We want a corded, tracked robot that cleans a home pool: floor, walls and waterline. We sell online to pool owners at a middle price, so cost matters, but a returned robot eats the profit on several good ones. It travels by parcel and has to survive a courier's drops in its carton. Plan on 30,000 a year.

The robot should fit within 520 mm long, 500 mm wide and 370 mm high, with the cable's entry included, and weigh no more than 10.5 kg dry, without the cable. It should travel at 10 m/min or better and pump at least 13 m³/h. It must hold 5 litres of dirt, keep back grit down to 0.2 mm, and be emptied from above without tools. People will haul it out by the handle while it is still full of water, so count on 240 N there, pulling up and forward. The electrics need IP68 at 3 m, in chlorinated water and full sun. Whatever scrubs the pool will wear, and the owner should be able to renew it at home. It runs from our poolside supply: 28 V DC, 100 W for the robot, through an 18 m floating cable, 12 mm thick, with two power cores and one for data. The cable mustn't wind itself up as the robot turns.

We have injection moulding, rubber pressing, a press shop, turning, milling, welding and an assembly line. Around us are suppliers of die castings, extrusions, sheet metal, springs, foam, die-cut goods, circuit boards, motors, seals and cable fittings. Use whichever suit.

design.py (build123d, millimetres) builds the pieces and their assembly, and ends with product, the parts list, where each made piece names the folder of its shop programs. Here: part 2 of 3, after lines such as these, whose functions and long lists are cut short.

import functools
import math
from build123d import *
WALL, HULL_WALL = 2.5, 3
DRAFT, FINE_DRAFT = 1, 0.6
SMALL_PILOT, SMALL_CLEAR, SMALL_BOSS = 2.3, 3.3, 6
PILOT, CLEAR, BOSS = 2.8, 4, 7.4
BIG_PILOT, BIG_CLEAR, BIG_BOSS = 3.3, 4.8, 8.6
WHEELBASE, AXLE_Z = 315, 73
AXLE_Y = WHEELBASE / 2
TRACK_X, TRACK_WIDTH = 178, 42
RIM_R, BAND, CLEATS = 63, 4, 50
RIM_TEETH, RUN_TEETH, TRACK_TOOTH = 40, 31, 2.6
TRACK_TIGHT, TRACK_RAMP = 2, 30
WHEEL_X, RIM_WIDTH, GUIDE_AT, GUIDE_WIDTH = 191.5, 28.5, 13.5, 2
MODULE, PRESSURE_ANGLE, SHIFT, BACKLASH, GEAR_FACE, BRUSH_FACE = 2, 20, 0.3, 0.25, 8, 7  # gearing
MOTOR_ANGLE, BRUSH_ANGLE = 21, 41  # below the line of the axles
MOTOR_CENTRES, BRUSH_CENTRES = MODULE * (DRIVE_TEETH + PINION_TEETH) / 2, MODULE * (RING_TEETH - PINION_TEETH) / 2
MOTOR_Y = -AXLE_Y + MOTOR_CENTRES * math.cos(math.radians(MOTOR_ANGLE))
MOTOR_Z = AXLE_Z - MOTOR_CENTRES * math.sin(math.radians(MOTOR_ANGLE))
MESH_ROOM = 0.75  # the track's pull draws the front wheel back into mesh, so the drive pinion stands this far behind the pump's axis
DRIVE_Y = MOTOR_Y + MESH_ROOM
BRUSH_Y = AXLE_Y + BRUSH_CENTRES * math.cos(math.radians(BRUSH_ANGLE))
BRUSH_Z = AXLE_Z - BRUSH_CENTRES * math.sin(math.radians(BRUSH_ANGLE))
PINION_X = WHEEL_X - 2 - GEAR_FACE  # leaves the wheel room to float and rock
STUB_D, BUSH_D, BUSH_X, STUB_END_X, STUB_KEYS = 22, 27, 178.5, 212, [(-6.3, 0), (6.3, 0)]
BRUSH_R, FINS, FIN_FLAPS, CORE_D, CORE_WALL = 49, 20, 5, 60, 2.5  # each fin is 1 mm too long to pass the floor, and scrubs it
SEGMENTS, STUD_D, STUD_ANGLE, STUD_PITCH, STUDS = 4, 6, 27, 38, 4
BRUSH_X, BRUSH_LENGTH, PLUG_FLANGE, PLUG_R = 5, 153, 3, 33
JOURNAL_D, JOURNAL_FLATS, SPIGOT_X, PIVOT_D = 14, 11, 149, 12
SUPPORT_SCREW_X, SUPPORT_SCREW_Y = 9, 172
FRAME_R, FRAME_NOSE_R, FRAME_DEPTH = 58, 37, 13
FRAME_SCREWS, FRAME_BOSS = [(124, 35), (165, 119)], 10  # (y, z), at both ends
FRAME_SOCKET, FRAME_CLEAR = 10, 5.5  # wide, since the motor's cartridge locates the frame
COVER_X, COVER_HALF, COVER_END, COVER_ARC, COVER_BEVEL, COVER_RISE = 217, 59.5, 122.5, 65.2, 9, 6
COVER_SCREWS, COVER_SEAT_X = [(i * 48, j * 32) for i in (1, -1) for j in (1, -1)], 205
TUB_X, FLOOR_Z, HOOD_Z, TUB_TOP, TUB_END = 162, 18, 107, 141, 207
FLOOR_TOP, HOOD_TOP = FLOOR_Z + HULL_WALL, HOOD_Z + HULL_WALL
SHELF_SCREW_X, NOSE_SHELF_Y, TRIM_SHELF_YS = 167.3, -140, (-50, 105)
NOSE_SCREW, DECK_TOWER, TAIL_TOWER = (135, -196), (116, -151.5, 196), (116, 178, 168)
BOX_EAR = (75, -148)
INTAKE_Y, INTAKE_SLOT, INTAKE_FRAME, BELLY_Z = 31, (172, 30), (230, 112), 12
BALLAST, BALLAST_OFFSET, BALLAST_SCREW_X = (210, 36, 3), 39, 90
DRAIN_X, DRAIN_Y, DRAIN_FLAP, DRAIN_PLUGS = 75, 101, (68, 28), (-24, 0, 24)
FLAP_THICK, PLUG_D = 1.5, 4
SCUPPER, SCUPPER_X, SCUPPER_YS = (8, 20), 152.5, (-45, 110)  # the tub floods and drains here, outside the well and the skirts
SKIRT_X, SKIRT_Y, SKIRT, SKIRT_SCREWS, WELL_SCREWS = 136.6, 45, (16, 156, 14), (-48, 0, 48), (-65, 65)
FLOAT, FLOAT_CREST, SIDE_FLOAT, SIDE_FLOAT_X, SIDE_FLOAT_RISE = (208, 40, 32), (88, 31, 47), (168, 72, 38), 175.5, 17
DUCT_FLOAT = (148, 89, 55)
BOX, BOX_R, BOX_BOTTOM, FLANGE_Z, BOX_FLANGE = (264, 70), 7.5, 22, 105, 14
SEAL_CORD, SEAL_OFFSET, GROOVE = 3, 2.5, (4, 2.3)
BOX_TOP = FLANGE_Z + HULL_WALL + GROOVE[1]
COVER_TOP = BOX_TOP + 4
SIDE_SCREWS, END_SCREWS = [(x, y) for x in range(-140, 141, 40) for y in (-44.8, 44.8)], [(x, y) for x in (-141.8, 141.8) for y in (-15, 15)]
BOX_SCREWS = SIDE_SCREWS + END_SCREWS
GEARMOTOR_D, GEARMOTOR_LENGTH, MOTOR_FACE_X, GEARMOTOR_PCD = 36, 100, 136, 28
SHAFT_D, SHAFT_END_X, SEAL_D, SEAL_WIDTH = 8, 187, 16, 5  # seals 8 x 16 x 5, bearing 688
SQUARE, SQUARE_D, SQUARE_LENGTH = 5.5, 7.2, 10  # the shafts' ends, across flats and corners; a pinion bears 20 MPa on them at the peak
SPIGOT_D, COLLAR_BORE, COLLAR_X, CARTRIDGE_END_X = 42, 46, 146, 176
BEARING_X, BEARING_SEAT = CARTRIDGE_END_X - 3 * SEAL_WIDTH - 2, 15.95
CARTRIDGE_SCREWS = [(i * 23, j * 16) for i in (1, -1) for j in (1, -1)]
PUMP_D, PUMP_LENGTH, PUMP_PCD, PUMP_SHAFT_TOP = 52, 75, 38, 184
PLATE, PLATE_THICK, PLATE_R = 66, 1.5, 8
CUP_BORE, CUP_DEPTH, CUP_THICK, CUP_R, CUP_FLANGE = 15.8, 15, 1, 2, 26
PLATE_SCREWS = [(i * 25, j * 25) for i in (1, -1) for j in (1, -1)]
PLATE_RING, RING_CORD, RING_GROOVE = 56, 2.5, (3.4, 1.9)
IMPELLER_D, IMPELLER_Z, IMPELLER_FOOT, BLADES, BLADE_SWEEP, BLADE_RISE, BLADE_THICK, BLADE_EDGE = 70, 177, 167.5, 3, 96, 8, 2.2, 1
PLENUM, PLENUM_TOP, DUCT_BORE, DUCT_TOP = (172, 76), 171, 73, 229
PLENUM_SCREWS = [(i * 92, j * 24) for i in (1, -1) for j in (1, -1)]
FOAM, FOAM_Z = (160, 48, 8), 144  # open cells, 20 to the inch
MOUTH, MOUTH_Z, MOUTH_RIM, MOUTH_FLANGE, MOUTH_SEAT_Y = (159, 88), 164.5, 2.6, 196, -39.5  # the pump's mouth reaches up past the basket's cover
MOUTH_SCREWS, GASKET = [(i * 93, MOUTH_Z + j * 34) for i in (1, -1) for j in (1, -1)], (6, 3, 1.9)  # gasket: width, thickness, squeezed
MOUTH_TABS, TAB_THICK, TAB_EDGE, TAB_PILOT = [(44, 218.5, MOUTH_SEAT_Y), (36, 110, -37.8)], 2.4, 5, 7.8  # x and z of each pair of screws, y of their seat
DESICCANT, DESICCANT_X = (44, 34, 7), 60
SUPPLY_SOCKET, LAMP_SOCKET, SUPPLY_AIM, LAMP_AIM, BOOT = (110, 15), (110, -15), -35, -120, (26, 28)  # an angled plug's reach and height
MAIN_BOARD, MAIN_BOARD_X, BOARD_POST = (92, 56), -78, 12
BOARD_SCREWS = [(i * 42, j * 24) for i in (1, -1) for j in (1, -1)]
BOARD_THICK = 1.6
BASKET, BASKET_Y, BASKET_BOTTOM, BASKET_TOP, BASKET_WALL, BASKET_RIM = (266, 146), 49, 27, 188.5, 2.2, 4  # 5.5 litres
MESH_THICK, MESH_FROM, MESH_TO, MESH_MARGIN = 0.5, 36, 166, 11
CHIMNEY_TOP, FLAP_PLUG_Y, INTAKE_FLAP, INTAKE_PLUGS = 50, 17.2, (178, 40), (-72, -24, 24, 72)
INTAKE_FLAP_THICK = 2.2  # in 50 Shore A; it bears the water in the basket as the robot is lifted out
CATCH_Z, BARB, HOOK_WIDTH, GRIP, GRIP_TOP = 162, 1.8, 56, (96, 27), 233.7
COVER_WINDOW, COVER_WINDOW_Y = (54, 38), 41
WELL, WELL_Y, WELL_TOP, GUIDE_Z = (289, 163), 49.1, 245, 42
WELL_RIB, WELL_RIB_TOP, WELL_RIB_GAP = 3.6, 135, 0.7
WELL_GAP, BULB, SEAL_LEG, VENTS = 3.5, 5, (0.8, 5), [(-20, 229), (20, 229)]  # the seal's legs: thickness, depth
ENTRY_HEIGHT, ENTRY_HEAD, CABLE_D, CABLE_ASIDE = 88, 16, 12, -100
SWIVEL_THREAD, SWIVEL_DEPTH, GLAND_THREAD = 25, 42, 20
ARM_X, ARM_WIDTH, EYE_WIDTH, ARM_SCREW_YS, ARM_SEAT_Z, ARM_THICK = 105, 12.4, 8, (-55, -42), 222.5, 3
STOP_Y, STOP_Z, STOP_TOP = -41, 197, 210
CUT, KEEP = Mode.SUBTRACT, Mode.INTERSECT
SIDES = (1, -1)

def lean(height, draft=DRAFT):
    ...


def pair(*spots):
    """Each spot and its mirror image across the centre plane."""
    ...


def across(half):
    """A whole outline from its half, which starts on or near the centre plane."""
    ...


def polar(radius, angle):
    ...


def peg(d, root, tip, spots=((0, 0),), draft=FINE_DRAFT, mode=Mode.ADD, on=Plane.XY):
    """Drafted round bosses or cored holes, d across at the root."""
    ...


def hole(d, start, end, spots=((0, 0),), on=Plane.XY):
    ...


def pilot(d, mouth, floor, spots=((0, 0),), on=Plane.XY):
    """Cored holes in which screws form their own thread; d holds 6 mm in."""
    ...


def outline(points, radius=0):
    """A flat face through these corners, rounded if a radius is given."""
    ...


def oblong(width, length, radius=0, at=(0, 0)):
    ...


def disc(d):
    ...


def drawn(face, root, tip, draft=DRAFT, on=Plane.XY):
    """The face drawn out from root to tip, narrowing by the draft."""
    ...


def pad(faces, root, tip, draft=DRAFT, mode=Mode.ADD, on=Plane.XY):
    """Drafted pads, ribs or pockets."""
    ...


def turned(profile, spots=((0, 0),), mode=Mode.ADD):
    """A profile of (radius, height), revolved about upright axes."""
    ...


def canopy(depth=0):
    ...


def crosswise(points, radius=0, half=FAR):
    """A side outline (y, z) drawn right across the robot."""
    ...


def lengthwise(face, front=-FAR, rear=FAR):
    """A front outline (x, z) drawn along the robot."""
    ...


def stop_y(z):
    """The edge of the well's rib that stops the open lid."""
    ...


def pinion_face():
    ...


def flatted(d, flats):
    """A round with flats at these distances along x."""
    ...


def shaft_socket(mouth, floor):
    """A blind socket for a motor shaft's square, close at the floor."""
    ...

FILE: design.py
def make_wheel_bush():
    # Its notch sits over a lug of the stub
    length = STUB_END_X - 0.1 - BUSH_X
    with BuildPart() as bush:
        turned([(STUB_D / 2 + 0.1, 0), (16.5, 0), (16.5, 2), (BUSH_D / 2 + 0.05, 2), (BUSH_D / 2 - 0.27, length - 0.5), (BUSH_D / 2 - 0.7, length), (STUB_D / 2 + 0.1 - lean(length, FINE_DRAFT), length)])
        pad(oblong(4.3, 10, at=(0, 14)), -1, 2, 0, CUT)
    return bush.part


def make_wheel_disc():
    with BuildPart() as disc:
        turned([(BIG_CLEAR / 2, 0), (20, 0), (20, 2.2), (19.2, 3), (BIG_CLEAR / 2, 3)])
        hole(3.2, 0, 3, STUB_KEYS)
    return disc.part


def track_line(out):
    """The loop that lies so far outside the track's inner face: an arc round each wheel, and ramps up to the two runs."""
    radius, knee = RIM_R - TRACK_TIGHT + out, Vector(-TRACK_RAMP, RIM_R + out)
    leave = Vector(polar(radius, math.degrees(math.atan2(knee.Y, knee.X) - math.acos(radius / knee.length))))
    at = lambda p, j: (AXLE_Y + p.X, j * p.Y)
    half = [Edge.make_line((0, knee.Y), at(knee, 1)), Edge.make_line(at(knee, 1), at(leave, 1)), Edge.make_three_point_arc(at(leave, 1), (AXLE_Y + radius, 0), at(leave, -1)),
            Edge.make_line(at(leave, -1), at(knee, -1)), Edge.make_line(at(knee, -1), (0, -knee.Y))]
    return Wire([*half, *(edge.rotate(Axis.Z, 180) for edge in half)])


def track_places(count, start=0.0):
    """Places at even steps along the middle of the band; y points out of the loop."""
    line = track_line(BAND / 2)
    for k in range(count):
        yield Plane(line @ ((k + start) / count), x_dir=line % ((k + start) / count), z_dir=(0, 0, 1)).location


@functools.cache
def make_track():
    half, tip, guide = BAND / 2, AXLE_Z - RIM_R - BAND / 2, WHEEL_X - TRACK_X + GUIDE_AT
    with BuildPart() as track:
        pad(Face(track_line(BAND), [track_line(0)]), 0, TRACK_WIDTH, 0)
        cleat = drawn(outline([(-2.3, half - 0.5), (2.3, half - 0.5), (0.9, tip), (-0.9, tip)]), 0, TRACK_WIDTH, 0)
        add([cleat.moved(place) for place in track_places(CLEATS, 0.5)])
        tooth = outline([(-1.7, -half - TRACK_TOOTH), (1.7, -half - TRACK_TOOTH), (2.5, 0.5 - half), (-2.5, 0.5 - half)])
        rows = [drawn(tooth, WHEEL_X - TRACK_X + 0.5, guide - GUIDE_WIDTH / 2 - 0.4, 0), drawn(tooth, guide + GUIDE_WIDTH / 2 + 0.4, TRACK_WIDTH, 0)]
        add([row.moved(place) for row in rows for place in track_places(RIM_TEETH + 2 * RUN_TEETH)])
    return track.part


def frame_face(inset=0):
    big, small, drop = FRAME_R - inset, FRAME_NOSE_R - inset, BRUSH_Z - AXLE_Z
    turn = math.degrees(math.acos((FRAME_R - FRAME_NOSE_R) / BRUSH_CENTRES)) - BRUSH_ANGLE
    axle = lambda a: Vector(AXLE_Y, 0) + Vector(polar(big, a))
    nose = lambda a: Vector(BRUSH_Y, drop) + Vector(polar(small, a))
    half = [Edge.make_three_point_arc(axle(90), axle(50), axle(turn)), Edge.make_line(axle(turn), nose(turn)), Edge.make_three_point_arc(nose(turn), nose(-40), nose(-96)), Edge.make_line(nose(-96), (145, -big))]
    return Face(Wire([*half, *(edge.mirror(Plane.YZ) for edge in half), Edge.make_line((-AXLE_Y, big), (AXLE_Y, big)), Edge.make_line((-145, -big), (145, -big))]))


@functools.cache
def make_side_frame():
    axles, brushes, motors = pair((AXLE_Y, 0)), pair((BRUSH_Y, BRUSH_Z - AXLE_Z)), pair((DRIVE_Y, MOTOR_Z - AXLE_Z))
    screws, shoulder, end, seat = pair(*((y, z - AXLE_Z) for y, z in FRAME_SCREWS)), BUSH_X - TUB_X, STUB_END_X - TUB_X, COVER_SEAT_X - TUB_X
    with BuildPart() as frame:
        pad(frame_face(), 0, FRAME_DEPTH)
        pad(frame_face(WALL), FRAME_DEPTH + 1, HULL_WALL, DRAFT, CUT)
        pad([oblong(2 * AXLE_Y + 100, 2, at=(0, 10)), *(oblong(2, 2 * FRAME_R - 3, at=(x, 0)) for x in (-48, 0, 48)), *(oblong(2, 2 * FRAME_R - 4.4, at=(x, 0.7)) for x, _ in axles)], HULL_WALL, FRAME_DEPTH - 1, FINE_DRAFT)
        pad([oblong(62, 2.4, at=(x, y)) for x, y in pair((AXLE_Y - 38, 10), (AXLE_Y - 38, -9))], HULL_WALL, shoulder - 0.3, FINE_DRAFT)  # keep the stubs square against the track's pull
        peg(STUB_D + 6, HULL_WALL, shoulder, axles)
        peg(STUB_D, shoulder, end, axles)
        pad([oblong(4, 4, at=(x, STUB_D / 2 + 0.5)) for x, _ in axles], shoulder, shoulder + 1.5, 0)
        peg(3, end, end + 2.5, [(x + u, y + v) for x, y in axles for u, v in STUB_KEYS], 0)
        peg(JOURNAL_D + 10.4, HULL_WALL, FRAME_DEPTH + 4, brushes)
        pad([oblong(3, 1.8, at=(x, y + 11)) for x, y in brushes], FRAME_DEPTH + 4, FRAME_DEPTH + 5.6, 0)
        peg(COLLAR_BORE + 5.4, HULL_WALL, 8, motors)
        peg(FRAME_SOCKET + 2 * WALL, HULL_WALL, FRAME_BOSS + WALL, screws)
        peg(17.4, HULL_WALL, seat, COVER_SCREWS)
        with BuildPart(mode=CUT):
            turned([(BIG_PILOT, 0), (STUB_D / 2 + 0.5, 0), (STUB_D / 2 + 0.3, shoulder - 4.5), (STUB_D / 2 - 2.5, shoulder - 1.7), (STUB_D / 2 - 2.85, end - WALL), (BIG_BOSS / 2, end - WALL), (BIG_BOSS / 2 - 0.2, end - 16), (0, end - 16), (0, 0)], axles)
            peg(JOURNAL_D + 5.3, FRAME_DEPTH + 4, 0, brushes)
            peg(COLLAR_BORE + 0.2, 0, shoulder, motors)
            peg(FRAME_SOCKET, 0, FRAME_BOSS, screws)
            peg(12.4, 0, seat - WALL, COVER_SCREWS)
        pilot(BIG_PILOT, end, end - 14, axles)
        hole(FRAME_CLEAR, 0, FRAME_DEPTH, screws)
        hole(CLEAR, 0, seat, COVER_SCREWS)
    return frame.part


def cover_body(inset=0):
    half, arc, top, skirt = COVER_HALF - inset, COVER_ARC + inset, COVER_RISE - inset, -7 - inset
    knee = 1 - 0.6 * inset
    with BuildPart() as body:
        add(crosswise([(-half - 0.1, skirt), (half + 0.1, skirt), (half, knee), (half - COVER_BEVEL + 0.74 * inset, top), (-half + COVER_BEVEL - 0.74 * inset, top), (-half, knee)], half=130))
        pad(oblong(2 * (COVER_END - inset), 200), skirt, top + 1, DRAFT, KEEP)
        turned([(0, skirt), (arc - 0.1, skirt), (arc, knee), (arc + COVER_BEVEL - 0.74 * inset, top), (arc + COVER_BEVEL, top + 1), (0, top + 1)], pair((AXLE_Y, 0)), CUT)
    return body.part


def make_side_cover():
    with BuildPart() as cover:
        add(cover_body())
        add(cover_body(2.2), mode=CUT)
        under = COVER_RISE - 2.2
        pad([oblong(1.3, 2 * COVER_HALF - 22, at=(x, 0)) for x in (-48, 0, 48)], under, -3, FINE_DRAFT)
        peg(BOSS + 0.2, under, COVER_SEAT_X - COVER_X, COVER_SCREWS)
        pilot(PILOT, COVER_SEAT_X - COVER_X, under, COVER_SCREWS)
    return cover.part


def make_drive_pinion():
    # Four ribs tie the hub to the teeth, behind the socket's corners
    seat = SHAFT_END_X - PINION_X
    with BuildPart() as pinion:
        add(drawn(pinion_face(), 0, GEAR_FACE, 0))
        turned([(6.3, 0), (8, 0), (7.9, seat), (6.4, seat)], mode=CUT)
        pad([oblong(3, 2, at=(7.2, 0)).rotate(Axis.Z, 45 + k * 90) for k in range(4)], seat, 0, FINE_DRAFT)
        peg(12.6, 0, seat - SQUARE_LENGTH)
        shaft_socket(seat - SQUARE_LENGTH, seat)
        hole(3.3, 0, GEAR_FACE)
    return pinion.part


def make_brush_pinion():
    # With its journal, and flats that drive the brush
    neck, end = BRUSH_X + BRUSH_LENGTH + PLUG_FLANGE - PINION_X, SPIGOT_X - PINION_X
    with BuildPart() as pinion:
        add(drawn(pinion_face(), 0, BRUSH_FACE, 0))
        peg(JOURNAL_D + 0.2, 0, neck)
        pad(flatted(JOURNAL_D - 0.6, (JOURNAL_FLATS / 2,) * 2), neck, end, FINE_DRAFT)
        turned([(0, BRUSH_FACE), (7.6, BRUSH_FACE), (7.5, WALL), (4.3, WALL), (3.7, end + WALL), (0, end + WALL)], mode=CUT)
        hole(CLEAR, end, end + WALL)
    return pinion.part


def make_brush_bush():
    # Its notch sits over a lug of the frame, and the pinion keeps it in
    length = FRAME_DEPTH + 4.6
    with BuildPart() as bush:
        turned([(JOURNAL_D / 2 + 0.35, 2), (12, 2), (12, 0), (JOURNAL_D / 2 + 2.68, 0), (JOURNAL_D / 2 + 2.51, 0.5 - length), (JOURNAL_D / 2 + 2.1, -length), (JOURNAL_D / 2 + 0.16, -length)])
        pad(oblong(3.3, 4, at=(0, 11.9)), 0, 2, 0, CUT)
    return bush.part


def studs():
    """Where the studs of one sleeve segment stand: their angle from its middle, and their place along it."""
    return [(way * STUD_ANGLE, BRUSH_LENGTH / 2 + (k - (STUDS - 1) / 2) * STUD_PITCH) for way in SIDES for k in range(STUDS)]


def stud_holes():
    return [(angle + k * 360 / SEGMENTS, z) for k in range(SEGMENTS) for angle, z in studs()]


def radial(angle, z):
    return Plane((0, 0, z), x_dir=(0, 0, 1), z_dir=(*polar(1, angle), 0))


@functools.cache
def make_brush_sleeve():
    # A quarter of the brush, about x. Its studs press into the core, so that a worn one is peeled off and renewed in place
    skin, flap, span = CORE_D / 2 + 2.3, (BRUSH_LENGTH + 1.2) / FIN_FLAPS, 360 / SEGMENTS - 0.4
    neck = CORE_D / 2 - CORE_WALL - 0.2
    with BuildPart(mode=Mode.PRIVATE) as stud:
        turned([(0, neck - 3), (STUD_D / 2 - 1.2, neck - 3), (STUD_D / 2 + 0.6, neck), (STUD_D / 2, neck), (STUD_D / 2, skin - 1), (0, skin - 1)])
    with BuildPart() as sleeve:
        with BuildSketch():
            Circle(skin)
            Circle(CORE_D / 2, mode=CUT)
            Polygon((0, 0), polar(CORE_D, -span / 2), polar(CORE_D, span / 2), align=None, mode=KEEP)
            with PolarLocations(0, FINS // SEGMENTS, 180 / FINS - 180 / SEGMENTS, 360 / SEGMENTS):
                Polygon((skin - 1, -1), (BRUSH_R, -0.55), (BRUSH_R, 0.55), (skin - 1, 1), align=None)
        extrude(amount=BRUSH_LENGTH)
        for k in range(1, FIN_FLAPS):
            turned([(skin + 2, k * flap - 1.2), (BRUSH_R + 1, k * flap - 1.2), (BRUSH_R + 1, k * flap), (skin + 2, k * flap)], mode=CUT)
        add([radial(*spot) * stud.part for spot in studs()])
    return sleeve.part


def make_brush_core():
    with BuildPart() as core:
        with BuildSketch():
            Circle(CORE_D / 2)
            Circle(CORE_D / 2 - CORE_WALL, mode=CUT)
        extrude(amount=BRUSH_LENGTH)
        add([drawn(disc(STUD_D), CORE_D / 2 - 2 * WALL, CORE_D, 0, radial(*spot)) for spot in stud_holes()], mode=CUT)
    return core.part


def plug_body():
    """A brush's end: its flange lies under z = 0, its spigot is cemented in the core."""
    spigot = CORE_D / 2 - CORE_WALL - 0.03
    turned([(0, -PLUG_FLANGE), (PLUG_R, -PLUG_FLANGE), (PLUG_R, 0), (spigot, 0), (spigot - 0.11, 11), (spigot - 0.7, 12), (spigot - 2, 12), (spigot - 2.2, 0), (0, 0)])
    pad([oblong(18.5, 1.6, at=(16.7, 0)).rotate(Axis.Z, 30 + k * 60) for k in range(6)], 0, 8, FINE_DRAFT)
    hole(8, -PLUG_FLANGE, 0, [polar(20, k * 60) for k in range(6)])  # the core floods and drains here


def make_drive_plug():
    floor = BRUSH_X + BRUSH_LENGTH - SPIGOT_X
    with BuildPart() as plug:
        plug_body()
        pad(flatted(JOURNAL_D + 4.4, (JOURNAL_FLATS / 2 + 2.5,) * 2), 0, floor + WALL, FINE_DRAFT)
        peg(BOSS, floor + WALL, floor + 12)
        pad(flatted(JOURNAL_D - 0.5, (JOURNAL_FLATS / 2 + 0.05,) * 2), -PLUG_FLANGE, floor, FINE_DRAFT, CUT)
        pilot(PILOT, floor, floor + 12)
    return plug.part


def make_idler_plug():
    with BuildPart() as plug:
        plug_body()
        peg(PIVOT_D + 5.4, 0, 12)
        peg(PIVOT_D + 0.5, -PLUG_FLANGE, 12, mode=CUT)
    return plug.part


def support_foot():
    """The face that lies under the chassis: u runs to the brush's end of the robot, v across it."""
    return Plane((0, HOOD_Z - BRUSH_Z, 0), x_dir=(1, 0, 0), z_dir=(0, -1, 0))


def make_brush_support():
    """Both halves of a brush turn on its pivots. x points to the near end of the robot."""
    high, back = HOOD_Z - BRUSH_Z, SUPPORT_SCREW_Y - BRUSH_Y
    with BuildPart() as support:
        with BuildSketch():
            Circle(PLUG_R - 1)
            Polygon((-22, 0), (8, 0), (4, high - 1), (-21, high - 1), align=None)
        extrude(amount=1.5, both=True)
        for side in SIDES:
            peg(PIVOT_D, 0, side * 16)
            add(drawn(outline([(-16 * side, high), (-16 * side, high - 2.7), (0, high - 3), (0, high)]), -22, 6, 0, Plane((0, 0, 0), x_dir=(0, 0, -1), z_dir=(1, 0, 0))) & drawn(oblong(28, 200, at=(-8, 0)), 0, side * 17))
            peg(PIVOT_D - 4.6, side * 16, 0, mode=CUT)
        hole(CLEAR, -1, 4, [(back, side * SUPPORT_SCREW_X) for side in SIDES], support_foot())
    return support.part


# ---------------------------------------------------------------- chassis and what it carries
def tub_profile(inset=0):
    half = [(134 - inset, FLOOR_Z + inset), (135.5 - inset, 80 + 0.4 * inset), (160 - 0.45 * inset, HOOD_Z + inset), (TUB_END + 10 * inset, HOOD_Z + inset), (TUB_END + 10 * inset, 260)]
    face = outline(across(half))
    return drawn(face.fillet_2d(9 - inset, [v for v in face.vertices() if v.Z == 0 and v.Y < HOOD_Z + 5 and abs(v.X) < 170]), -TUB_X, TUB_X, 0, Plane.YZ)


def tub_room():
    with BuildPart() as room:
        add(tub_profile(HULL_WALL))
        pad(oblong(2 * (TUB_X - 1.1), 600), 260, 0, FINE_DRAFT, KEEP)
    return room.part


def tub_towers():
    return [(spot, top) for *place, top in (DECK_TOWER, TAIL_TOWER) for spot in pair(place)]


def support_screws():
    return pair((SUPPORT_SCREW_X, SUPPORT_SCREW_Y), (SUPPORT_SCREW_X, -SUPPORT_SCREW_Y))


def ballast_screws():
    return pair(*((BALLAST_SCREW_X, INTAKE_Y + way * BALLAST_OFFSET) for way in SIDES))


def skirt_screws():
    return pair(*((SKIRT_X, SKIRT_Y + y) for y in SKIRT_SCREWS))


def well_screws():
    return pair(*((SKIRT_X, SKIRT_Y + y) for y in WELL_SCREWS))


def shelf_screws():
    return pair(*((SHELF_SCREW_X, y) for y in (NOSE_SHELF_Y, *TRIM_SHELF_YS)))


def motor_slot():
    radius = COLLAR_BORE / 2 + 0.4
    with BuildSketch() as slot:
        with Locations((DRIVE_Y, MOTOR_Z)):
            Circle(radius)
            Polygon((-radius, 0), (radius, 0), (radius + 2, 110), (-radius - 2, 110), align=None)
    return drawn(slot.face(), -200, 200, 0, Plane.YZ)


@functools.cache
def make_chassis():
    with BuildPart() as tub:
        add(tub_profile())
        add(crosswise(across([(TUB_END + 1, 0), (TUB_END + 1, HOOD_TOP), (TUB_END - 2, HOOD_TOP + 1), (166, TUB_TOP)])), mode=KEEP)
        add(tub_room(), mode=CUT)
        pad([oblong(12, 294, at=(side * (TUB_X + 4.5), 0)) for side in SIDES], TUB_TOP - HULL_WALL, TUB_TOP, 0)
        add(motor_slot(), mode=CUT)
        # towers for deck and tail, hollow from below
        with BuildPart():
            for spot, top in tub_towers():
                peg(16.6 + 2 * lean(top - 80, 0.8), 80, top, [spot], 0.8)
            peg(BOSS + 0.6, 80, FLANGE_Z, pair(BOX_EAR))
            add(tub_profile(1), mode=KEEP)
        for spot, top in tub_towers():
            peg(11.6 + 2 * lean(top - 80, 0.8), 80, top - WALL, [spot], 0.8, CUT)
            hole(BIG_CLEAR, top - WALL, top, [spot])
        peg(BOSS + 0.2, HOOD_TOP, HOOD_TOP + 10, support_screws())
        pilot(PILOT, HOOD_Z, HOOD_TOP + 10, support_screws())
        pilot(PILOT, FLANGE_Z, 80, pair(BOX_EAR))
        hole(BIG_CLEAR, HOOD_Z, HOOD_TOP, pair(NOSE_SCREW))
        hole(CLEAR, TUB_TOP - HULL_WALL, TUB_TOP, shelf_screws())
        for side in SIDES:
            peg(BIG_BOSS + 0.2, side * TUB_X, side * (TUB_X + FRAME_BOSS), pair(*FRAME_SCREWS), on=Plane.YZ)
            pilot(BIG_PILOT, side * (TUB_X + FRAME_BOSS), side * (TUB_X - 4), pair(*FRAME_SCREWS), Plane.YZ)
        # intake throat, rails for the basket, drains
        with BuildPart() as throat:
            pad(oblong(INTAKE_SLOT[0] + 5.2, INTAKE_SLOT[1] + 5.2, 6.6, (0, INTAKE_Y)), FLOOR_TOP, BASKET_BOTTOM + 9)
            chamfer(throat.edges().group_by(Axis.Z)[-1], 1.4)
        pad(oblong(*INTAKE_SLOT, 4, (0, INTAKE_Y)), FLOOR_Z, BASKET_BOTTOM + 9, DRAFT, CUT)
        pad([oblong(2.2, BASKET[1] - 14, at=(side * 118, BASKET_Y)) for side in SIDES], FLOOR_TOP, BASKET_BOTTOM)
        hole(CLEAR, FLOOR_Z, FLOOR_TOP, skirt_screws() + well_screws())
        hole(4.6, FLOOR_Z, FLOOR_TOP, ballast_screws())
        hole(PLUG_D + 0.1, FLOOR_Z, FLOOR_TOP, pair(*((DRAIN_X + x, DRAIN_Y) for x in DRAIN_PLUGS)))
        pad([oblong(17, 11, 2, (x, DRAIN_Y + 13)) for x, in pair(*((DRAIN_X + x,) for x in (-20, 0, 20)))], FLOOR_Z, FLOOR_TOP, 0, CUT)
        pad([oblong(*SCUPPER, 3, spot) for spot in pair(*((SCUPPER_X, y) for y in SCUPPER_YS))], FLOOR_Z, FLOOR_TOP, 0, CUT)
    return tub.part


def make_intake_frame():
    with BuildPart() as frame:
        pad(oblong(*INTAKE_FRAME, 12, (0, INTAKE_Y + 2)), FLOOR_Z, BELLY_Z)
        chamfer(frame.edges().group_by(Axis.Z)[0], 3)
        pad(oblong(INTAKE_FRAME[0] - 5, INTAKE_FRAME[1] - 5, 9.5, (0, INTAKE_Y + 2)), FLOOR_Z, BELLY_Z + WALL, 22, CUT)
        pad(oblong(INTAKE_SLOT[0] + 5, INTAKE_SLOT[1] + 5, 6.5, (0, INTAKE_Y)), BELLY_Z + WALL, FLOOR_Z)
        peg(14, BELLY_Z + WALL, FLOOR_Z, ballast_screws())
        pad(oblong(INTAKE_SLOT[0] + 0.6, INTAKE_SLOT[1] + 0.6, 4.3, (0, INTAKE_Y)), BELLY_Z, FLOOR_Z, 3, CUT)
        peg(9.4, BELLY_Z, FLOOR_Z - WALL, ballast_screws(), DRAFT, CUT)
        hole(4.6, BELLY_Z, FLOOR_Z, ballast_screws())
    return frame.part


def make_throat_seal():
    """A collar on the intake's throat. The basket stands 0.6 deep on its lip, so that no dirt passes under it."""
    plan = lambda grow, z: oblong(INTAKE_SLOT[0] + 5.2 + 2 * grow, INTAKE_SLOT[1] + 5.2 + 2 * grow, 6.6 + grow).moved(Pos(0, 0, z))
    top = BASKET_BOTTOM - FLOOR_TOP + 0.6
    with BuildPart() as seal:
        loft([plan(1.5, 0), plan(1.45, 2.5), plan(4.6, top)], ruled=True)
        loft([plan(-0.3, 0), plan(-0.25, 2.5), plan(3.2, top)], ruled=True, mode=CUT)
    return seal.part


def make_skirt():
    """Keeps the suction under the belly."""
    with BuildPart() as skirt:
        pad(oblong(*SKIRT[:2], 2, (2, 0)), 0, -WALL, 0)
        pad(oblong(2.2, SKIRT[1] - 5, at=(8, 0)), -WALL, -SKIRT[2], 2)
        hole(CLEAR, -WALL, 0, [(0, y) for y in SKIRT_SCREWS])
        hole(7.5, -WALL, 0, [(0, y) for y in WELL_SCREWS])
    return skirt.part


def make_ballast():
    with BuildPart() as plate:
        with BuildSketch():
            RectangleRounded(*BALLAST[:2], 4)
            with Locations(*pair((BALLAST_SCREW_X, 0))):
                Circle(2, mode=CUT)
        extrude(amount=BALLAST[2])
    return plate.part


def flap(size, thickness, plugs, grip):
    """A rubber flap under z = 0, with barbed plugs along its hinge that are pulled through a wall."""
    with BuildPart() as sheet:
        pad(oblong(*size, 4, (0, size[1] / 2 - 5)), -thickness, 0, 0)
        turned([(0, 0), (PLUG_D / 2, 0), (PLUG_D / 2, grip), (PLUG_D / 2 + 0.7, grip), (1.2, grip + 3), (0, grip + 3)], [(x, 0) for x in plugs])
    return sheet.part


def make_drain_flap():
    return flap(DRAIN_FLAP, FLAP_THICK, DRAIN_PLUGS, HULL_WALL)


def make_intake_flap():
    return flap(INTAKE_FLAP, INTAKE_FLAP_THICK, INTAKE_PLUGS, BASKET_WALL)


def make_float():
    with BuildPart() as block:
        pad(oblong(*FLOAT[:2], 6), 0, FLOAT[2], 2)
        fillet(block.edges().group_by(Axis.Z)[-1], 3)
        pad(oblong(*FLOAT_CREST[:2], 6), FLOAT[2], FLOAT_CREST[2], 2)
        fillet(block.edges().group_by(Axis.Z)[-1], 3)
        peg(BOSS - 0.4, 0, 14, pair((SUPPORT_SCREW_X, 0)), mode=CUT)
    return block.part


def make_duct_float():
    """A collar that is pushed down over the pump's duct; the deck shuts it in."""
    width, length, height = DUCT_FLOAT
    with BuildPart() as collar:
        pad(oblong(width, length, 40), 0, height)
        fillet(collar.edges().group_by(Axis.Z)[-1], 3)
        peg(DUCT_BORE + 2 * WALL - 0.6, 0, height, mode=CUT)
    return collar.part


def make_side_float():
    """Sits on the upper posts of a side frame, behind the cover."""
    with BuildPart() as block:
        pad(oblong(*SIDE_FLOAT[:2], 16, (0, SIDE_FLOAT_RISE)), 0, SIDE_FLOAT[2])
        fillet(block.edges().group_by(Axis.Z)[-1], 3)
        peg(16.6, 0, SIDE_FLOAT[2], [spot for spot in COVER_SCREWS if spot[1] > 0], DRAFT, CUT)
    return block.part


# ---------------------------------------------------------------- the sealed motor unit, about the pump's axis
def box_face(grow=0):
    return oblong(BOX[0] + 2 * grow, BOX[1] + 2 * grow, BOX_R + grow)


def box_room():
    return drawn(box_face(-HULL_WALL), BOX_TOP, BOX_BOTTOM + HULL_WALL, FINE_DRAFT)


@functools.cache
def make_motor_box():
    deck, axis, ears = FLANGE_Z + HULL_WALL, [(MESH_ROOM, MOTOR_Z)], pair((BOX_EAR[0], BOX_EAR[1] - MOTOR_Y))
    bosses = [(MESH_ROOM + y, MOTOR_Z + z) for y, z in CARTRIDGE_SCREWS]
    with BuildPart() as box:
        pad(box_face(), FLANGE_Z, BOX_BOTTOM, FINE_DRAFT)
        pad([oblong(BOX[0] + 2 * BOX_FLANGE, BOX[1] + 2 * BOX_FLANGE, 5), *(oblong(14, 20, 5, (x, y + 4)) for x, y in ears)], FLANGE_Z, deck, 0)
        pad(box_face(SEAL_OFFSET + GROOVE[0] / 2 + 1.8), deck, BOX_TOP, 0)
        pad(box_face(SEAL_OFFSET + GROOVE[0] / 2) - box_face(SEAL_OFFSET - GROOVE[0] / 2), deck, BOX_TOP, 0, CUT)
        peg(BOSS, deck, BOX_TOP, BOX_SCREWS, 0)
        peg(BOSS, FLANGE_Z, FLANGE_Z - 7, SIDE_SCREWS)
        pad([oblong(15, BOSS, 1, (x - math.copysign(3.8, x), y)) for x, y in END_SCREWS], FLANGE_Z, FLANGE_Z - 2, 0)
        for side in SIDES:
            peg(COLLAR_BORE + 5.4, side * (BOX[0] / 2 - 2), side * COLLAR_X, axis, on=Plane.YZ)
            peg(BOSS + 0.3, side * (BOX[0] / 2 - 2), side * COLLAR_X, bosses, on=Plane.YZ)
            peg(COLLAR_BORE + 0.28, side * COLLAR_X, side * BOX[0] / 2, axis, mode=CUT, on=Plane.YZ)
            peg(COLLAR_BORE + 1.8, side * COLLAR_X, side * (COLLAR_X - 2.4), axis, 20, CUT, Plane.YZ)  # leads the O-ring in
            hole(SPIGOT_D + 0.4, side * (BOX[0] / 2 - 6), side * BOX[0] / 2, axis, Plane.YZ)
            pilot(PILOT, side * COLLAR_X, side * (BOX[0] / 2 + 1), bosses, Plane.YZ)
        add(box_room(), mode=CUT)
        pilot(PILOT, BOX_TOP, FLANGE_Z - 7, BOX_SCREWS)
        hole(CLEAR, FLANGE_Z, deck, ears)
    return box.part


def make_box_seal():
    with BuildPart() as ring:
        path = box_face(SEAL_OFFSET).outer_wire()
        with BuildSketch(Plane(path @ 0, z_dir=path % 0)):
            Circle(SEAL_CORD / 2)
        sweep(path=path)
    return ring.part


def pump_screws():
    return [polar(PUMP_PCD / 2, 45 + k * 90) for k in range(4)]


def board_screws():
    return [(MAIN_BOARD_X + x, y) for x, y in BOARD_SCREWS]

def make_box_cover():
    groove = (PLATE_RING + RING_CORD) / 2
    with BuildPart() as cover:
        pad(oblong(BOX[0] + 2 * BOX_FLANGE, BOX[1] + 2 * BOX_FLANGE, 5), BOX_TOP, COVER_TOP, 0)
        pad(box_face(-HULL_WALL - 0.2) - box_face(-HULL_WALL - 2), BOX_TOP, BOX_TOP - 2.8, 0)
        pad([oblong(2.2, BOX[1] + 8, at=(side * (BOX[0] / 2 + SEAL_OFFSET), 0)) for side in SIDES], COVER_TOP, COVER_TOP + 8)  # keep the ends down on the seal
        pad(oblong(DESICCANT[0] + 2, DESICCANT[1] + 2, 5, (DESICCANT_X, 0)), BOX_TOP, BOX_TOP - 6, FINE_DRAFT)
        pad(oblong(DESICCANT[0] - 2, DESICCANT[1] - 2, 3, (DESICCANT_X, 0)), BOX_TOP - 6, BOX_TOP, FINE_DRAFT, CUT)
        peg(BOSS, BOX_TOP, BOX_TOP - 10.5, PLENUM_SCREWS + PLATE_SCREWS)
        peg(SMALL_BOSS + 0.2, BOX_TOP, BOX_TOP - BOARD_POST, board_screws())
        peg(PUMP_D + 1, COVER_TOP, BOX_TOP, mode=CUT)
        pad(disc(2 * groove + RING_GROOVE[0]) - disc(2 * groove - RING_GROOVE[0]), COVER_TOP - RING_GROOVE[1], COVER_TOP, 0, CUT)
        pilot(PILOT, COVER_TOP, BOX_TOP - 8.5, PLENUM_SCREWS + PLATE_SCREWS)
        pilot(SMALL_PILOT, BOX_TOP - BOARD_POST, BOX_TOP, board_screws())
        hole(CLEAR, BOX_TOP, COVER_TOP, BOX_SCREWS)
        hole(16.3, BOX_TOP, COVER_TOP, [SUPPLY_SOCKET])  # panel socket M16 x 1.5
        hole(12.3, BOX_TOP, COVER_TOP, [LAMP_SOCKET])  # panel socket M12 x 1.5
    return cover.part


def make_pump_plate():
    """Carries the pump motor on its pilot, and passes the motor's heat to the water that the pump draws over it."""
    with BuildPart() as plate:
        pad(oblong(PLATE, PLATE, PLATE_R), 0, PLATE_THICK, 0)
        hole(SEAL_D + 0.1, 0, PLATE_THICK)
        hole(3.2, 0, PLATE_THICK, pump_screws())
        hole(CLEAR, 0, PLATE_THICK, PLATE_SCREWS)
    return plate.part


def under_cup(offset):
    """All that lies under the seal cup's inner face, or under a face that is offset from it."""
    bore, top = CUP_BORE / 2 + offset, CUP_DEPTH + offset
    with BuildPart() as form:
        turned([(0, -10), (PLATE, -10), (PLATE, offset), (bore, offset), (bore, top), (0, top)])
        for z, radius in ((offset, CUP_R + CUP_THICK - offset), (top, CUP_R + offset)):
            fillet([edge for edge in form.edges().filter_by(GeomType.CIRCLE) if abs(edge.radius - bore) < 0.01 and abs(edge.arc_center.Z - z) < 0.01], radius)
    return form.part


def make_seal_cup():
    """Holds the pump's two lip seals. A mandrel centres it on the plate while its flange is laser-welded all round."""
    with BuildPart() as cup:
        add(under_cup(CUP_THICK))
        add(under_cup(0), mode=CUT)
        peg(CUP_FLANGE, -1, 2 * CUP_DEPTH, draft=0, mode=KEEP)
        hole(SHAFT_D + 2, 0, 2 * CUP_DEPTH)
    return cup.part


def gearmotor_screws():
    return [polar(GEARMOTOR_PCD / 2, k * 90) for k in range(4)]


def make_cartridge():
    """Carries a gearmotor, its outboard bearing and two lip seals, and plugs the motor box. z = 0 is the gearmotor's face."""
    flange, end = COLLAR_X - MOTOR_FACE_X, CARTRIDGE_END_X - MOTOR_FACE_X
    seat, spigot, ring, bore = end - 2 * SEAL_WIDTH, TUB_X + 8 - MOTOR_FACE_X, COLLAR_BORE / 2 - 0.1, SEAL_D / 2
    with BuildPart() as cartridge:
        turned([(bore + 0.4, 0), (18.4, 0), (18.5, -8), (SPIGOT_D / 2 - 0.5, -8), (SPIGOT_D / 2, -7), (SPIGOT_D / 2 + 0.08, 0), (ring - 0.11, 0), (ring, flange), (ring, flange + 3), (ring - 0.22, spigot - 0.6), (ring - 0.8, spigot),
                (ring - 2.4, spigot), (ring - 2.8, 3), (bore + 2.8, 3), (bore + 2.4, end), (bore + 0.4, end), (bore - 0.06, end - 0.5), (bore - 0.16, seat), (bore - 1.3, seat), (bore - 1.3, seat - 2),
                (BEARING_SEAT / 2, seat - 2), (BEARING_SEAT / 2, BEARING_X - MOTOR_FACE_X), (bore + 0.16, BEARING_X - MOTOR_FACE_X - 0.6)])
        pad(oblong(2 * CARTRIDGE_SCREWS[0][0] + 10, COLLAR_BORE + 4, 5) - disc(2 * ring - 2), flange, flange + 3, 0)
        hole(CLEAR, flange, flange + 3, CARTRIDGE_SCREWS)
        hole(3.3, 0, 3, gearmotor_screws())
    return cartridge.part


def blade_sections(low, high, hub=5, tip=IMPELLER_D / 2, edge=1.0):
    """Radial sections of a helical blade, between two heights off its middle; both shrink to the share edge at its ends."""
    steps = [(t, 1 - (1 - edge) * 4 * t * t) for t in (k / 6 - 0.5 for k in range(7))]
    return [Face(Wire.make_polygon([(*polar(r, BLADE_SWEEP * t), IMPELLER_Z + BLADE_RISE * t + z * share) for r, z in ((hub, low), (tip, low), (tip, high), (hub, high))])) for t, share in steps]


def make_impeller():
    """Its blades are right-handed: turning clockwise, seen from above, it lifts the water."""
    with BuildPart() as impeller:
        blade = Solid.make_loft([face.outer_wire() for face in blade_sections(-BLADE_THICK / 2, BLADE_THICK / 2, edge=BLADE_EDGE / BLADE_THICK)])
        add([blade.rotate(Axis.Z, k * 360 / BLADES) for k in range(BLADES)])
        turned([(0, IMPELLER_FOOT), (6.38, IMPELLER_FOOT), (6.5, IMPELLER_Z), (6.38, PUMP_SHAFT_TOP + 2), (5.9, PUMP_SHAFT_TOP + WALL), (0, PUMP_SHAFT_TOP + WALL)])
        shaft_socket(IMPELLER_FOOT, PUMP_SHAFT_TOP)
        hole(3.3, PUMP_SHAFT_TOP, PUMP_SHAFT_TOP + WALL)
    return impeller.part


def plenum_room(grow=0):
    with BuildPart() as room:
        pad(oblong(PLENUM[0] - 2 * WALL + 2 * grow, PLENUM[1] - 2 * WALL + 2 * grow + 6, 5 + grow), COVER_TOP, PLENUM_TOP - WALL + grow, FINE_DRAFT)
        peg(DUCT_BORE + 2 * grow, PLENUM_TOP - WALL, DUCT_TOP)
    return room.part


def foam_face():
    """The upright plane at the plenum's rear wall; its z points rearward."""
    return Plane((0, PLENUM[1] / 2 + 3, FOAM_Z), x_dir=(-1, 0, 0), z_dir=(0, 1, 0))


def mouth_face():
    """The upright plane of the mouth's flange, on which the well's bosses bear; its z points rearward."""
    return Plane((0, MOUTH_SEAT_Y - MOTOR_Y, MOUTH_Z), x_dir=(-1, 0, 0), z_dir=(0, 1, 0))


def tab_front(z, seat):
    """Where the drafted front of a tab on the mouth lies at this height."""
    return seat - TAB_THICK + lean(abs(z - MOUTH_Z) - MOUTH[1] / 2 - MOUTH_RIM, FINE_DRAFT)


def mouth_tab(x, z, seat):
    """A plate that stands out from the mouth's rim, past a pair of screws."""
    way = math.copysign(1, z - MOUTH_Z)
    rim, end = MOUTH_Z + way * (MOUTH[1] / 2 + MOUTH_RIM), z + way * TAB_EDGE
    return crosswise([(seat, rim - way), (seat, end), (tab_front(end, seat), end), (seat - TAB_THICK, rim), (seat - TAB_THICK, rim - way)], half=x + TAB_EDGE).moved(Pos(0, -MOTOR_Y))


def make_pump_housing():
    """Water comes in from the well through the mouth, the foam and the bars at its rear, and leaves up the duct."""
    seat, top, foot = MOUTH_SEAT_Y - MOTOR_Y, MOUTH_Z + MOUTH[1] / 2 + MOUTH_RIM, MOUTH_Z - MOUTH[1] / 2 - MOUTH_RIM
    flange = crosswise([(seat, foot), (seat, top), (seat - 2.4, top), (seat - 2.4 - lean(top - foot, FINE_DRAFT), foot)], half=MOUTH_FLANGE / 2)
    with BuildPart() as housing:
        add([plenum_room(WALL), flange, *(mouth_tab(*tab) for tab in MOUTH_TABS)])
        pad([oblong(16, 12, 4, (x - math.copysign(2, x), y)) for x, y in PLENUM_SCREWS], COVER_TOP, COVER_TOP + HULL_WALL, 0)
        pad(oblong(FOAM[0] + 4, 14, at=(0, seat - 8)), foot, FOAM_Z + FOAM[1] / 2 + 1.6, FINE_DRAFT)
        pad(oblong(MOUTH[0] + 5, MOUTH[1] + 5, 4), 0, 12, FINE_DRAFT, on=mouth_face())
        pad(oblong(MOUTH[0] + 0.3, MOUTH[1] + 0.3, 1.6), 12, 0, FINE_DRAFT, CUT, mouth_face())
        pad(oblong(FOAM[0] - 1.8, FOAM[1] - 1.8, 1), 14, 0, FINE_DRAFT, CUT, foam_face())
        add([plenum_room(), well_body(-GASKET[2]).moved(Pos(0, -MOTOR_Y))], mode=CUT)
        pad([oblong(13.5, FOAM[1] - 4.5, 2, ((k - 4.5) * 15.6, 0)) for k in range(10)], 0, -5, DRAFT, CUT, foam_face())
        sockets = [(x, z - MOUTH_Z) for x, z in MOUTH_SCREWS if z < MOUTH_Z]  # they set the housing on the well's two lower bosses
        peg(SMALL_BOSS + 3.6, 0, WALL, sockets, on=mouth_face())
        peg(SMALL_BOSS + 1.1, WALL, 0, sockets, 8, CUT, mouth_face())
        hole(CLEAR, COVER_TOP, COVER_TOP + HULL_WALL, PLENUM_SCREWS)
        hole(SMALL_CLEAR + 0.4, -4, 2, [(x, z - MOUTH_Z) for x, z, *_ in MOUTH_SCREWS + pair(*MOUTH_TABS)], mouth_face())
    return housing.part


def make_mouth_gasket():
    with BuildPart() as gasket:
        with BuildSketch():
            RectangleRounded(MOUTH[0] + 2 * GASKET[0], MOUTH[1] + 2 * GASKET[0], 2 + GASKET[0])
            RectangleRounded(*MOUTH, 2, mode=CUT)
        extrude(amount=GASKET[1])
    return gasket.part


def make_foam_filter():
    with BuildPart() as foam:
        with BuildSketch():
            RectangleRounded(*FOAM[:2], 2)
        extrude(amount=FOAM[2])
    return foam.part


def make_main_board():
    with BuildPart() as board:
        with BuildSketch():
            RectangleRounded(*MAIN_BOARD, 2)
            with Locations(*BOARD_SCREWS):
                Circle(1.6, mode=CUT)
        extrude(amount=BOARD_THICK)
    return board.part


# ---------------------------------------------------------------- basket well, and the basket about its own middle
def well_body(inset=0):
    return drawn(oblong(WELL[0] - 2 * inset, WELL[1] - 2 * inset, 12 - inset, (0, WELL_Y)), WELL_TOP, FLOOR_TOP, FINE_DRAFT)


def under_lid(gap):
    """The room that lies this far below the shut lid."""
    return canopy(WALL).moved(Pos(0, 0, -gap))


def well_front():
    """The outside of the well's front wall, at the middle of the pump's mouth; its z points forward."""
    return Plane(Pos(0, WELL_Y - WELL[1] / 2 + lean(WELL_TOP - MOUTH_Z, FINE_DRAFT), MOUTH_Z) * Rot(90 + FINE_DRAFT, 0, 0))


def well_openings():
    """The window to the pump, and two vents that let the air out from under the lid as the robot sinks."""
    return [lengthwise(face, -40, -25) for face in (oblong(*MOUTH, 2, (0, MOUTH_Z)), *(disc(3).moved(Pos(*spot)) for spot in VENTS))]


def well_guides():
    """Ramps that lead the basket onto the intake's throat."""
    size = [side - 2 * lean(BASKET_TOP - GUIDE_Z) + 1.4 for side in BASKET]
    with BuildPart() as guides:
        pad([*(oblong(2.6, 300, at=(side * 121, BASKET_Y)) for side in SIDES), *(oblong(300, 2.6, at=(0, BASKET_Y + side * 22)) for side in SIDES)], FLOOR_TOP, GUIDE_Z + 36, FINE_DRAFT)
        add(well_body(1), mode=KEEP)
        pad(oblong(*size, at=(0, BASKET_Y)), GUIDE_Z, FLOOR_TOP - 1, DRAFT, CUT)
        pad(oblong(*(side + 2 * lean(40, 18) for side in size), at=(0, BASKET_Y)), GUIDE_Z + 40, GUIDE_Z, 18, CUT)
    return guides.solids()


def well_ribs():
    """A rib behind each post between the basket's rear windows: they keep the wall off the mesh when the pump draws it in."""
    _, width, count = next(basket_walls())
    edge = lambda z: (BASKET_Y + BASKET[1] / 2 - lean(BASKET_TOP - z) + WELL_RIB_GAP, z)
    back = WELL_Y + WELL[1] / 2
    rib = crosswise([edge(FLOOR_TOP), edge(WELL_RIB_TOP - 20), (back - WALL, WELL_RIB_TOP), (back - WALL, FLOOR_TOP)]) & well_body(1)
    return [rib & drawn(oblong(WELL_RIB, 40, at=((k - count / 2) * window_pitch(width, count), back)), FLOOR_TOP, WELL_RIB_TOP, FINE_DRAFT) for k in range(1, count)]


def make_basket_well():
    """Stands round the basket on the floor, and is sealed to the lid and the pump's mouth, so that the pump draws through the intake. The foam comes out through its window."""
    front = WELL_Y - WELL[1] / 2 + 2.2
    stop = crosswise([(stop_y(STOP_TOP), STOP_TOP), (stop_y(STOP_Z - 20), STOP_Z - 20), (front, 100), (front, STOP_TOP)])
    with BuildPart() as well:
        add(well_body())
        add([stop & drawn(oblong(3.6, 60, at=(side * ARM_X, STOP_Y)), STOP_TOP, 100, FINE_DRAFT) for side in SIDES])
        peg(SMALL_BOSS + 0.2, -front, -MOUTH_SEAT_Y, MOUTH_SCREWS, on=Plane.XZ)
        pilot(SMALL_PILOT, -MOUTH_SEAT_Y, -MOUTH_SEAT_Y - 7.6, MOUTH_SCREWS, Plane.XZ)
        x, z, seat = MOUTH_TABS[0]
        pad(oblong(2 * x, 2, at=(0, z)), -front, -seat, FINE_DRAFT, on=Plane.XZ)  # a web stiffens the strip over the window
        for x, z, seat in MOUTH_TABS:
            peg(SMALL_BOSS + 0.2, -front, -seat, pair((x, z)), on=Plane.XZ)
            pilot(SMALL_PILOT, -seat, -seat - TAB_PILOT, pair((x, z)), Plane.XZ)
        add([well_body(WALL), *well_openings()], mode=CUT)
        add([*well_guides(), *well_ribs()])
        add(tub_profile(HULL_WALL), mode=KEEP)
        add(under_lid(WELL_GAP), mode=KEEP)
        peg(BOSS, FLOOR_TOP, FLOOR_TOP + 11, skirt_screws() + well_screws())
        pilot(PILOT, FLOOR_TOP, FLOOR_TOP + 11, skirt_screws() + well_screws())
    return well.part


def basket_room(grow=0):
    return drawn(oblong(BASKET[0] - 2 * BASKET_WALL + 2 * grow, BASKET[1] - 2 * BASKET_WALL + 2 * grow, 7 + grow), BASKET_TOP, BASKET_BOTTOM + BASKET_WALL - grow)


def basket_walls():
    """For each wall: its inner face as a plane that looks inward, the width of its mesh and its number of windows in a row."""
    for turn, (width, depth), count in ((0, BASKET, 4), (180, BASKET, 4), (90, BASKET[::-1], 2), (270, BASKET[::-1], 2)):
        yield Plane(Rot(0, 0, turn) * Pos(0, depth / 2 - BASKET_WALL, BASKET_TOP) * Rot(90 - DRAFT, 0, 0)), width - 2 * MESH_MARGIN - 4, count


def window_pitch(width, count):
    return (width - 6) / count


def chimney(grow=0):
    return drawn(oblong(INTAKE_SLOT[0] + 6 + 2 * grow, INTAKE_SLOT[1] + 6 + 2 * grow, 7 + grow, (0, INTAKE_Y - BASKET_Y)), BASKET_BOTTOM, CHIMNEY_TOP - BASKET_WALL + grow)


def basket_mesh():
    """The four panels and their places. They lie on the mould's core, and the walls are moulded onto them, flush."""
    panels = [make_long_mesh()] * 2 + [make_short_mesh()] * 2
    return [(wall.location * Pos(0, (MESH_FROM + MESH_TO) / 2 - BASKET_TOP, -MESH_THICK), panel) for (wall, *_), panel in zip(basket_walls(), panels)]


@functools.cache
def make_basket():
    high = (CATCH_Z - 4 - MESH_FROM - 12) / 2
    with BuildPart() as basket:
        add(basket_room(BASKET_WALL))
        pad(oblong(BASKET[0] + 2 * BASKET_RIM, BASKET[1] + 2 * BASKET_RIM, 13), BASKET_TOP - WALL, BASKET_TOP, 0)
        pad(oblong(BASKET[0] + 2 * BASKET_RIM, 30), CATCH_Z, CATCH_Z + WALL, 0)
        add([basket_room(), *(place * panel for place, panel in basket_mesh())], mode=CUT)
        add(chimney(BASKET_WALL))
        add(chimney(), mode=CUT)
        pad(oblong(INTAKE_SLOT[0], 27, 5, (0, INTAKE_Y + 4 - BASKET_Y)), CHIMNEY_TOP - BASKET_WALL, CHIMNEY_TOP, 0, CUT)
        hole(PLUG_D + 0.1, CHIMNEY_TOP - BASKET_WALL, CHIMNEY_TOP, [(x, FLAP_PLUG_Y - BASKET_Y) for x in INTAKE_PLUGS])
        for wall, width, count in basket_walls():
            step = window_pitch(width, count)
            pad([oblong(step - 6, high, 3, ((k - (count - 1) / 2) * step, MESH_FROM + 6 + high / 2 + row * (high + 6) - BASKET_TOP)) for k in range(count) for row in (0, 1)], -BASKET_WALL - 1, 1, 0, CUT, wall)
    return basket.part


def mesh(width, height):
    with BuildPart() as panel:
        with BuildSketch():
            RectangleRounded(width, height, 3)
        extrude(amount=MESH_THICK)
    return panel.part


def mesh_size(wall):
    return wall - 2 * MESH_MARGIN - 4, MESH_TO - MESH_FROM


def make_long_mesh():
    return mesh(*mesh_size(BASKET[0]))


def make_short_mesh():
    return mesh(*mesh_size(BASKET[1]))


def top_mesh_size():
    return BASKET[0] - 16, COVER_WINDOW[1] + 8


def make_top_mesh():
    return mesh(*top_mesh_size())


def top_meshes():
    return [Pos(0, side * COVER_WINDOW_Y) * make_top_mesh() for side in SIDES]


def finger_way(front, rear, draft=DRAFT):
    """The opening through the grip, above its closed floor."""
    low, high = 6, GRIP_TOP - BASKET_TOP - 10
    return drawn(oblong(GRIP[0] - 6, high - low, 1.5, (0, (low + high) / 2)), -rear, -front, draft, Plane.XZ)


def barb_blade(side, bottom):
    return drawn(oblong(BARB + 1.8, 19, at=(side * (BASKET[0] / 2 + BASKET_RIM + 0.2 - BARB / 2), 0)), WALL, bottom, FINE_DRAFT)


def make_basket_cover():
    """z = 0 lies on the basket's rim. Two gussets carry the grip's pull out to each hook. The grip reaches up to the lid, which so keeps the basket on the throat's seal."""
    rim, drop, top = BASKET[0] / 2 + BASKET_RIM, CATCH_Z - 0.2 - BASKET_TOP, GRIP_TOP - BASKET_TOP
    tab = [(rim + 0.4, 0), (rim + 0.7, drop), (rim + 0.9, drop - 6), (rim + 2.6, drop - 6), (rim + 3, 0)]
    barb = [(rim + 1, drop), (rim - BARB, drop), (rim - BARB, drop - 0.8), (rim + 1, drop - 6)]
    gusset = [(GRIP[0] / 2 - 2.4, WALL), (GRIP[0] / 2 - 2.4, top - 2), (rim + 2.5, WALL + 5), (rim + 2.7, WALL)]
    with BuildPart() as cover:
        pad([oblong(2 * rim, BASKET[1] + 2 * BASKET_RIM, 13), oblong(2 * rim + 6, HOOK_WIDTH + 4, 1)], 0, WALL, 0)
        pad(oblong(BASKET[0] - 5.2, BASKET[1] - 5.2, 7) - oblong(BASKET[0] - 8.6, BASKET[1] - 8.6, 5.3), 0, -2.9, 0)
        pad([oblong(*COVER_WINDOW, 4, ((k - 1.5) * (COVER_WINDOW[0] + 6), side * COVER_WINDOW_Y)) for k in range(4) for side in SIDES], 0, WALL, 0, CUT)
        pad(oblong(*GRIP, 2), WALL, top)
        for side in SIDES:
            along = lambda points: lengthwise(outline([(side * x, z) for x, z in points]))
            add([along(gusset) & drawn(oblong(400, 2.2, at=(0, way * (GRIP[1] / 2 - 1.7))), WALL, top, FINE_DRAFT) for way in SIDES])
            add([along(tab) & drawn(oblong(400, HOOK_WIDTH), 0, drop - 7, FINE_DRAFT), along(barb) & drawn(oblong(400, 18), 0, drop - 7, FINE_DRAFT)])
            add(barb_blade(side, drop), mode=CUT)
        pad(oblong(GRIP[0] - 5, GRIP[1] - 5), 0, 6 - WALL, DRAFT, CUT)
        pad(oblong(GRIP[0] - 6, GRIP[1] - 6), top, top - 10 + WALL, DRAFT, CUT)
        add([finger_way(-GRIP[1] / 2 - 0.5, GRIP[1] / 2 + 0.5), *top_meshes()], mode=CUT)
    return cover.part


# ---------------------------------------------------------------- bought parts, modelled simply
def pan_screw(d, length, head, high, point):
    with BuildPart() as screw:
        turned([(0, -length), (point[0] / 2, -length), (d / 2, point[1] - length), (d / 2, 0), (head / 2, 0), (head / 2, 0.55 * high), (0.34 * head, high), (0, high)])
        pad([oblong(0.45 * head, 0.12 * head), oblong(0.12 * head, 0.45 * head)], 0.5 * high, high, 0, CUT)
    return screw.part


def ring(bore, outside, width):
    with BuildPart() as part:
        turned([(bore / 2, 0), (outside / 2, 0), (outside / 2, width), (bore / 2, width)])
    return part.part


def make_lip_seal():
    with BuildPart() as seal:
        turned([(SHAFT_D / 2 + 0.6, 0), (SEAL_D / 2, 0), (SEAL_D / 2, SEAL_WIDTH), (SEAL_D / 2 - 1.2, SEAL_WIDTH), (SEAL_D / 2 - 1.2, 1.5), (SHAFT_D / 2 + 1.3, 1.5), (SHAFT_D / 2 + 1.3, 4.4), (SHAFT_D / 2 + 0.4, 4.4), (SHAFT_D / 2 - 0.15, 3.4)])
    return seal.part


def make_o_ring(bore):
    with BuildPart() as o_ring:
        Torus((bore + RING_CORD) / 2, RING_CORD / 2)
    return o_ring.part


def make_well_seal():
    """An edge seal that grips the well's rim; the shut lid presses its bulb in by 30%. The bulb's hollow is left out"""
    leg, deep = SEAL_LEG
    wall = well_body() - well_body(WALL)
    with BuildPart() as seal:
        add((well_body(-leg) - well_body(WALL + leg)) & under_lid(WELL_GAP - 1))
        add(under_lid(WELL_GAP + deep), mode=CUT)
        add(wall & under_lid(WELL_GAP - BULB) - under_lid(WELL_GAP - 0.5))
        add(wall & under_lid(WELL_GAP), mode=CUT)
    return seal.part


def motor_case(d, length, screws):
    with BuildPart() as case:
        turned([(0, -length), (d / 2 - 1, -length), (d / 2, 1 - length), (d / 2, -0.43 * length), (d / 2 - 0.5, -0.425 * length), (d / 2, -0.42 * length), (d / 2, 0), (SEAL_D / 2, 0), (SEAL_D / 2, 2), (0, 2)])
        hole(SHAFT_D + 0.06, -20, 2)
        hole(3, -7, 0, screws)
    return case.part


def motor_shaft(length, square, seat=2.5):
    """Full size up to seat, for a bearing. The seals' track beyond is 0.05 smaller, and a cone leads the lips onto it from the square."""
    track = SHAFT_D / 2 - 0.025
    with BuildPart() as shaft:
        turned([(0, -19.9), (SHAFT_D / 2, -19.9), (SHAFT_D / 2, seat), (track, seat + 0.5), (track, length - square - 1.2), (SQUARE_D / 2, length - square), (SQUARE_D / 2, length - 1), (SQUARE_D / 2 - 0.4, length), (0, length)])
        pad(oblong(2 * SHAFT_D, 2 * SHAFT_D) - oblong(SQUARE, SQUARE), length - square, length, 0, CUT)
        hole(3, length - 8, length)
    return shaft.part


def tapped(spots, start, end):
    return [{"male": False, "d": 3, "pitch": 0.5, "from": [x, y, start], "to": [x, y, end]} for x, y in spots]


def hexagon(flats):
    return outline([polar(flats / math.sqrt(3), k * 60) for k in range(6)])


def make_socket(d, flats):
    with BuildPart() as socket:
        peg(d, -10, 14, draft=0)
        pad(hexagon(flats), 0, 3.5, 0)
        pad(flatted(d - 4, (d / 2 - 3, d)), 7, 14, 0, CUT)
    return socket.part


def make_plug(d):
    """An angled plug with its coupling nut, keyed in its socket; its boot points along x."""
    with BuildPart() as plug:
        turned([(d / 2, 5), (d / 2 + 2, 5), (d / 2 + 2, 18), (d / 2, 19), (d / 2, BOOT[1] + 5), (d / 2 - 2, BOOT[1] + 7), (0, BOOT[1] + 7), (0, 14), (d / 2, 14)])
        pad(flatted(d - 4.2, (d / 2 - 3.1, d)), 7.5, 14, 0)
        peg(0.7 * d, 0, BOOT[0], [(0, BOOT[1])], 2, on=Plane.YZ)
    return plug.part


def make_locknut(d, flats):
    with BuildPart() as nut:
        pad(hexagon(flats), -5, 0, 0)
        hole(d, -5, 0)
    return nut.part


def make_entry_body():
    """The swivel's housing: its ribbed head stands on the deck, and its bearings, seal and slip rings hang below."""
    thread = SWIVEL_THREAD / 2
    with BuildPart() as body:
        turned([(3, -SWIVEL_DEPTH), (thread - 2, -SWIVEL_DEPTH), (thread - 1, 1 - SWIVEL_DEPTH), (thread - 1, -12), (thread, -12), (thread, 0), (15.6, 0), (15.6, ENTRY_HEAD - 1.5), (14, ENTRY_HEAD),
                (12.1, ENTRY_HEAD), (12.1, 4), (7.1, 4), (7.1, 3 - SWIVEL_DEPTH), (3, 3 - SWIVEL_DEPTH)])
        pad([oblong(3, 3.6, 0.8, (15.4, 0)).rotate(Axis.Z, k * 30) for k in range(12)], 0.5, ENTRY_HEAD - 2, 0)
    return body.part


def make_swivel_rotor():
    thread, top = GLAND_THREAD / 2, ENTRY_HEAD + 0.5
    with BuildPart() as rotor:
        turned([(4, 3.1 - SWIVEL_DEPTH), (7, 3.1 - SWIVEL_DEPTH), (7, 4.1), (12, 4.1), (12, top), (thread, top), (thread, top - 10), (4, top - 10)])
    return rotor.part


def make_entry_guard():
    """A cable gland with a spiral on its cap; it clamps the cable's jacket."""
    pitch, turns, seat, foot, bore, outside = 9.4, 5.5, ENTRY_HEAD + 0.5, 28, CABLE_D / 2 + 0.1, 9.8
    with BuildPart() as guard:
        turned([(bore, seat - 9), (GLAND_THREAD / 2, seat - 9), (GLAND_THREAD / 2, seat), (11.5, seat), (11.5, foot - 3), (10.4, foot - 2), (10.4, foot + 2), (bore, foot + 2)])
        pad(hexagon(24) - disc(GLAND_THREAD), seat, seat + 6, 0)
        section = Face(Wire.make_polygon([(bore + 0.6, 0, foot - 1.7), (outside - 0.2, 0, foot - 1.7), (outside - 0.2, 0, foot + 1.7), (bore + 0.6, 0, foot + 1.7)]))
        add(Solid.sweep(section, Wire([Edge.make_helix(pitch, pitch * turns, 8, (0, 0, foot), lefthand=True)]), is_frenet=True))
        turned([(bore + 0.3, foot + pitch * turns - 2), (outside, foot + pitch * turns - 2), (outside, ENTRY_HEIGHT), (bore + 0.3, ENTRY_HEIGHT)])
    return guard.part


def make_lamp():
    with BuildPart() as lamp:
        turned([(0, 0), (1.9, 0), (1.9, 1), (1.5, 1), (1.5, 3.9), (1, 4.9), (0, 5.3)])
    return lamp.part


def make_sensor():
    """An infrared emitter or receiver in a black hood, which reaches the window and keeps the one's light from the other."""
    with BuildPart() as sensor:
        turned([(0, 0), (2.5, 0), (2.5, 5.4), (1.5, 5.4), (1.5, 3.9), (1, 4.9), (0, 5.3)])
    return sensor.part
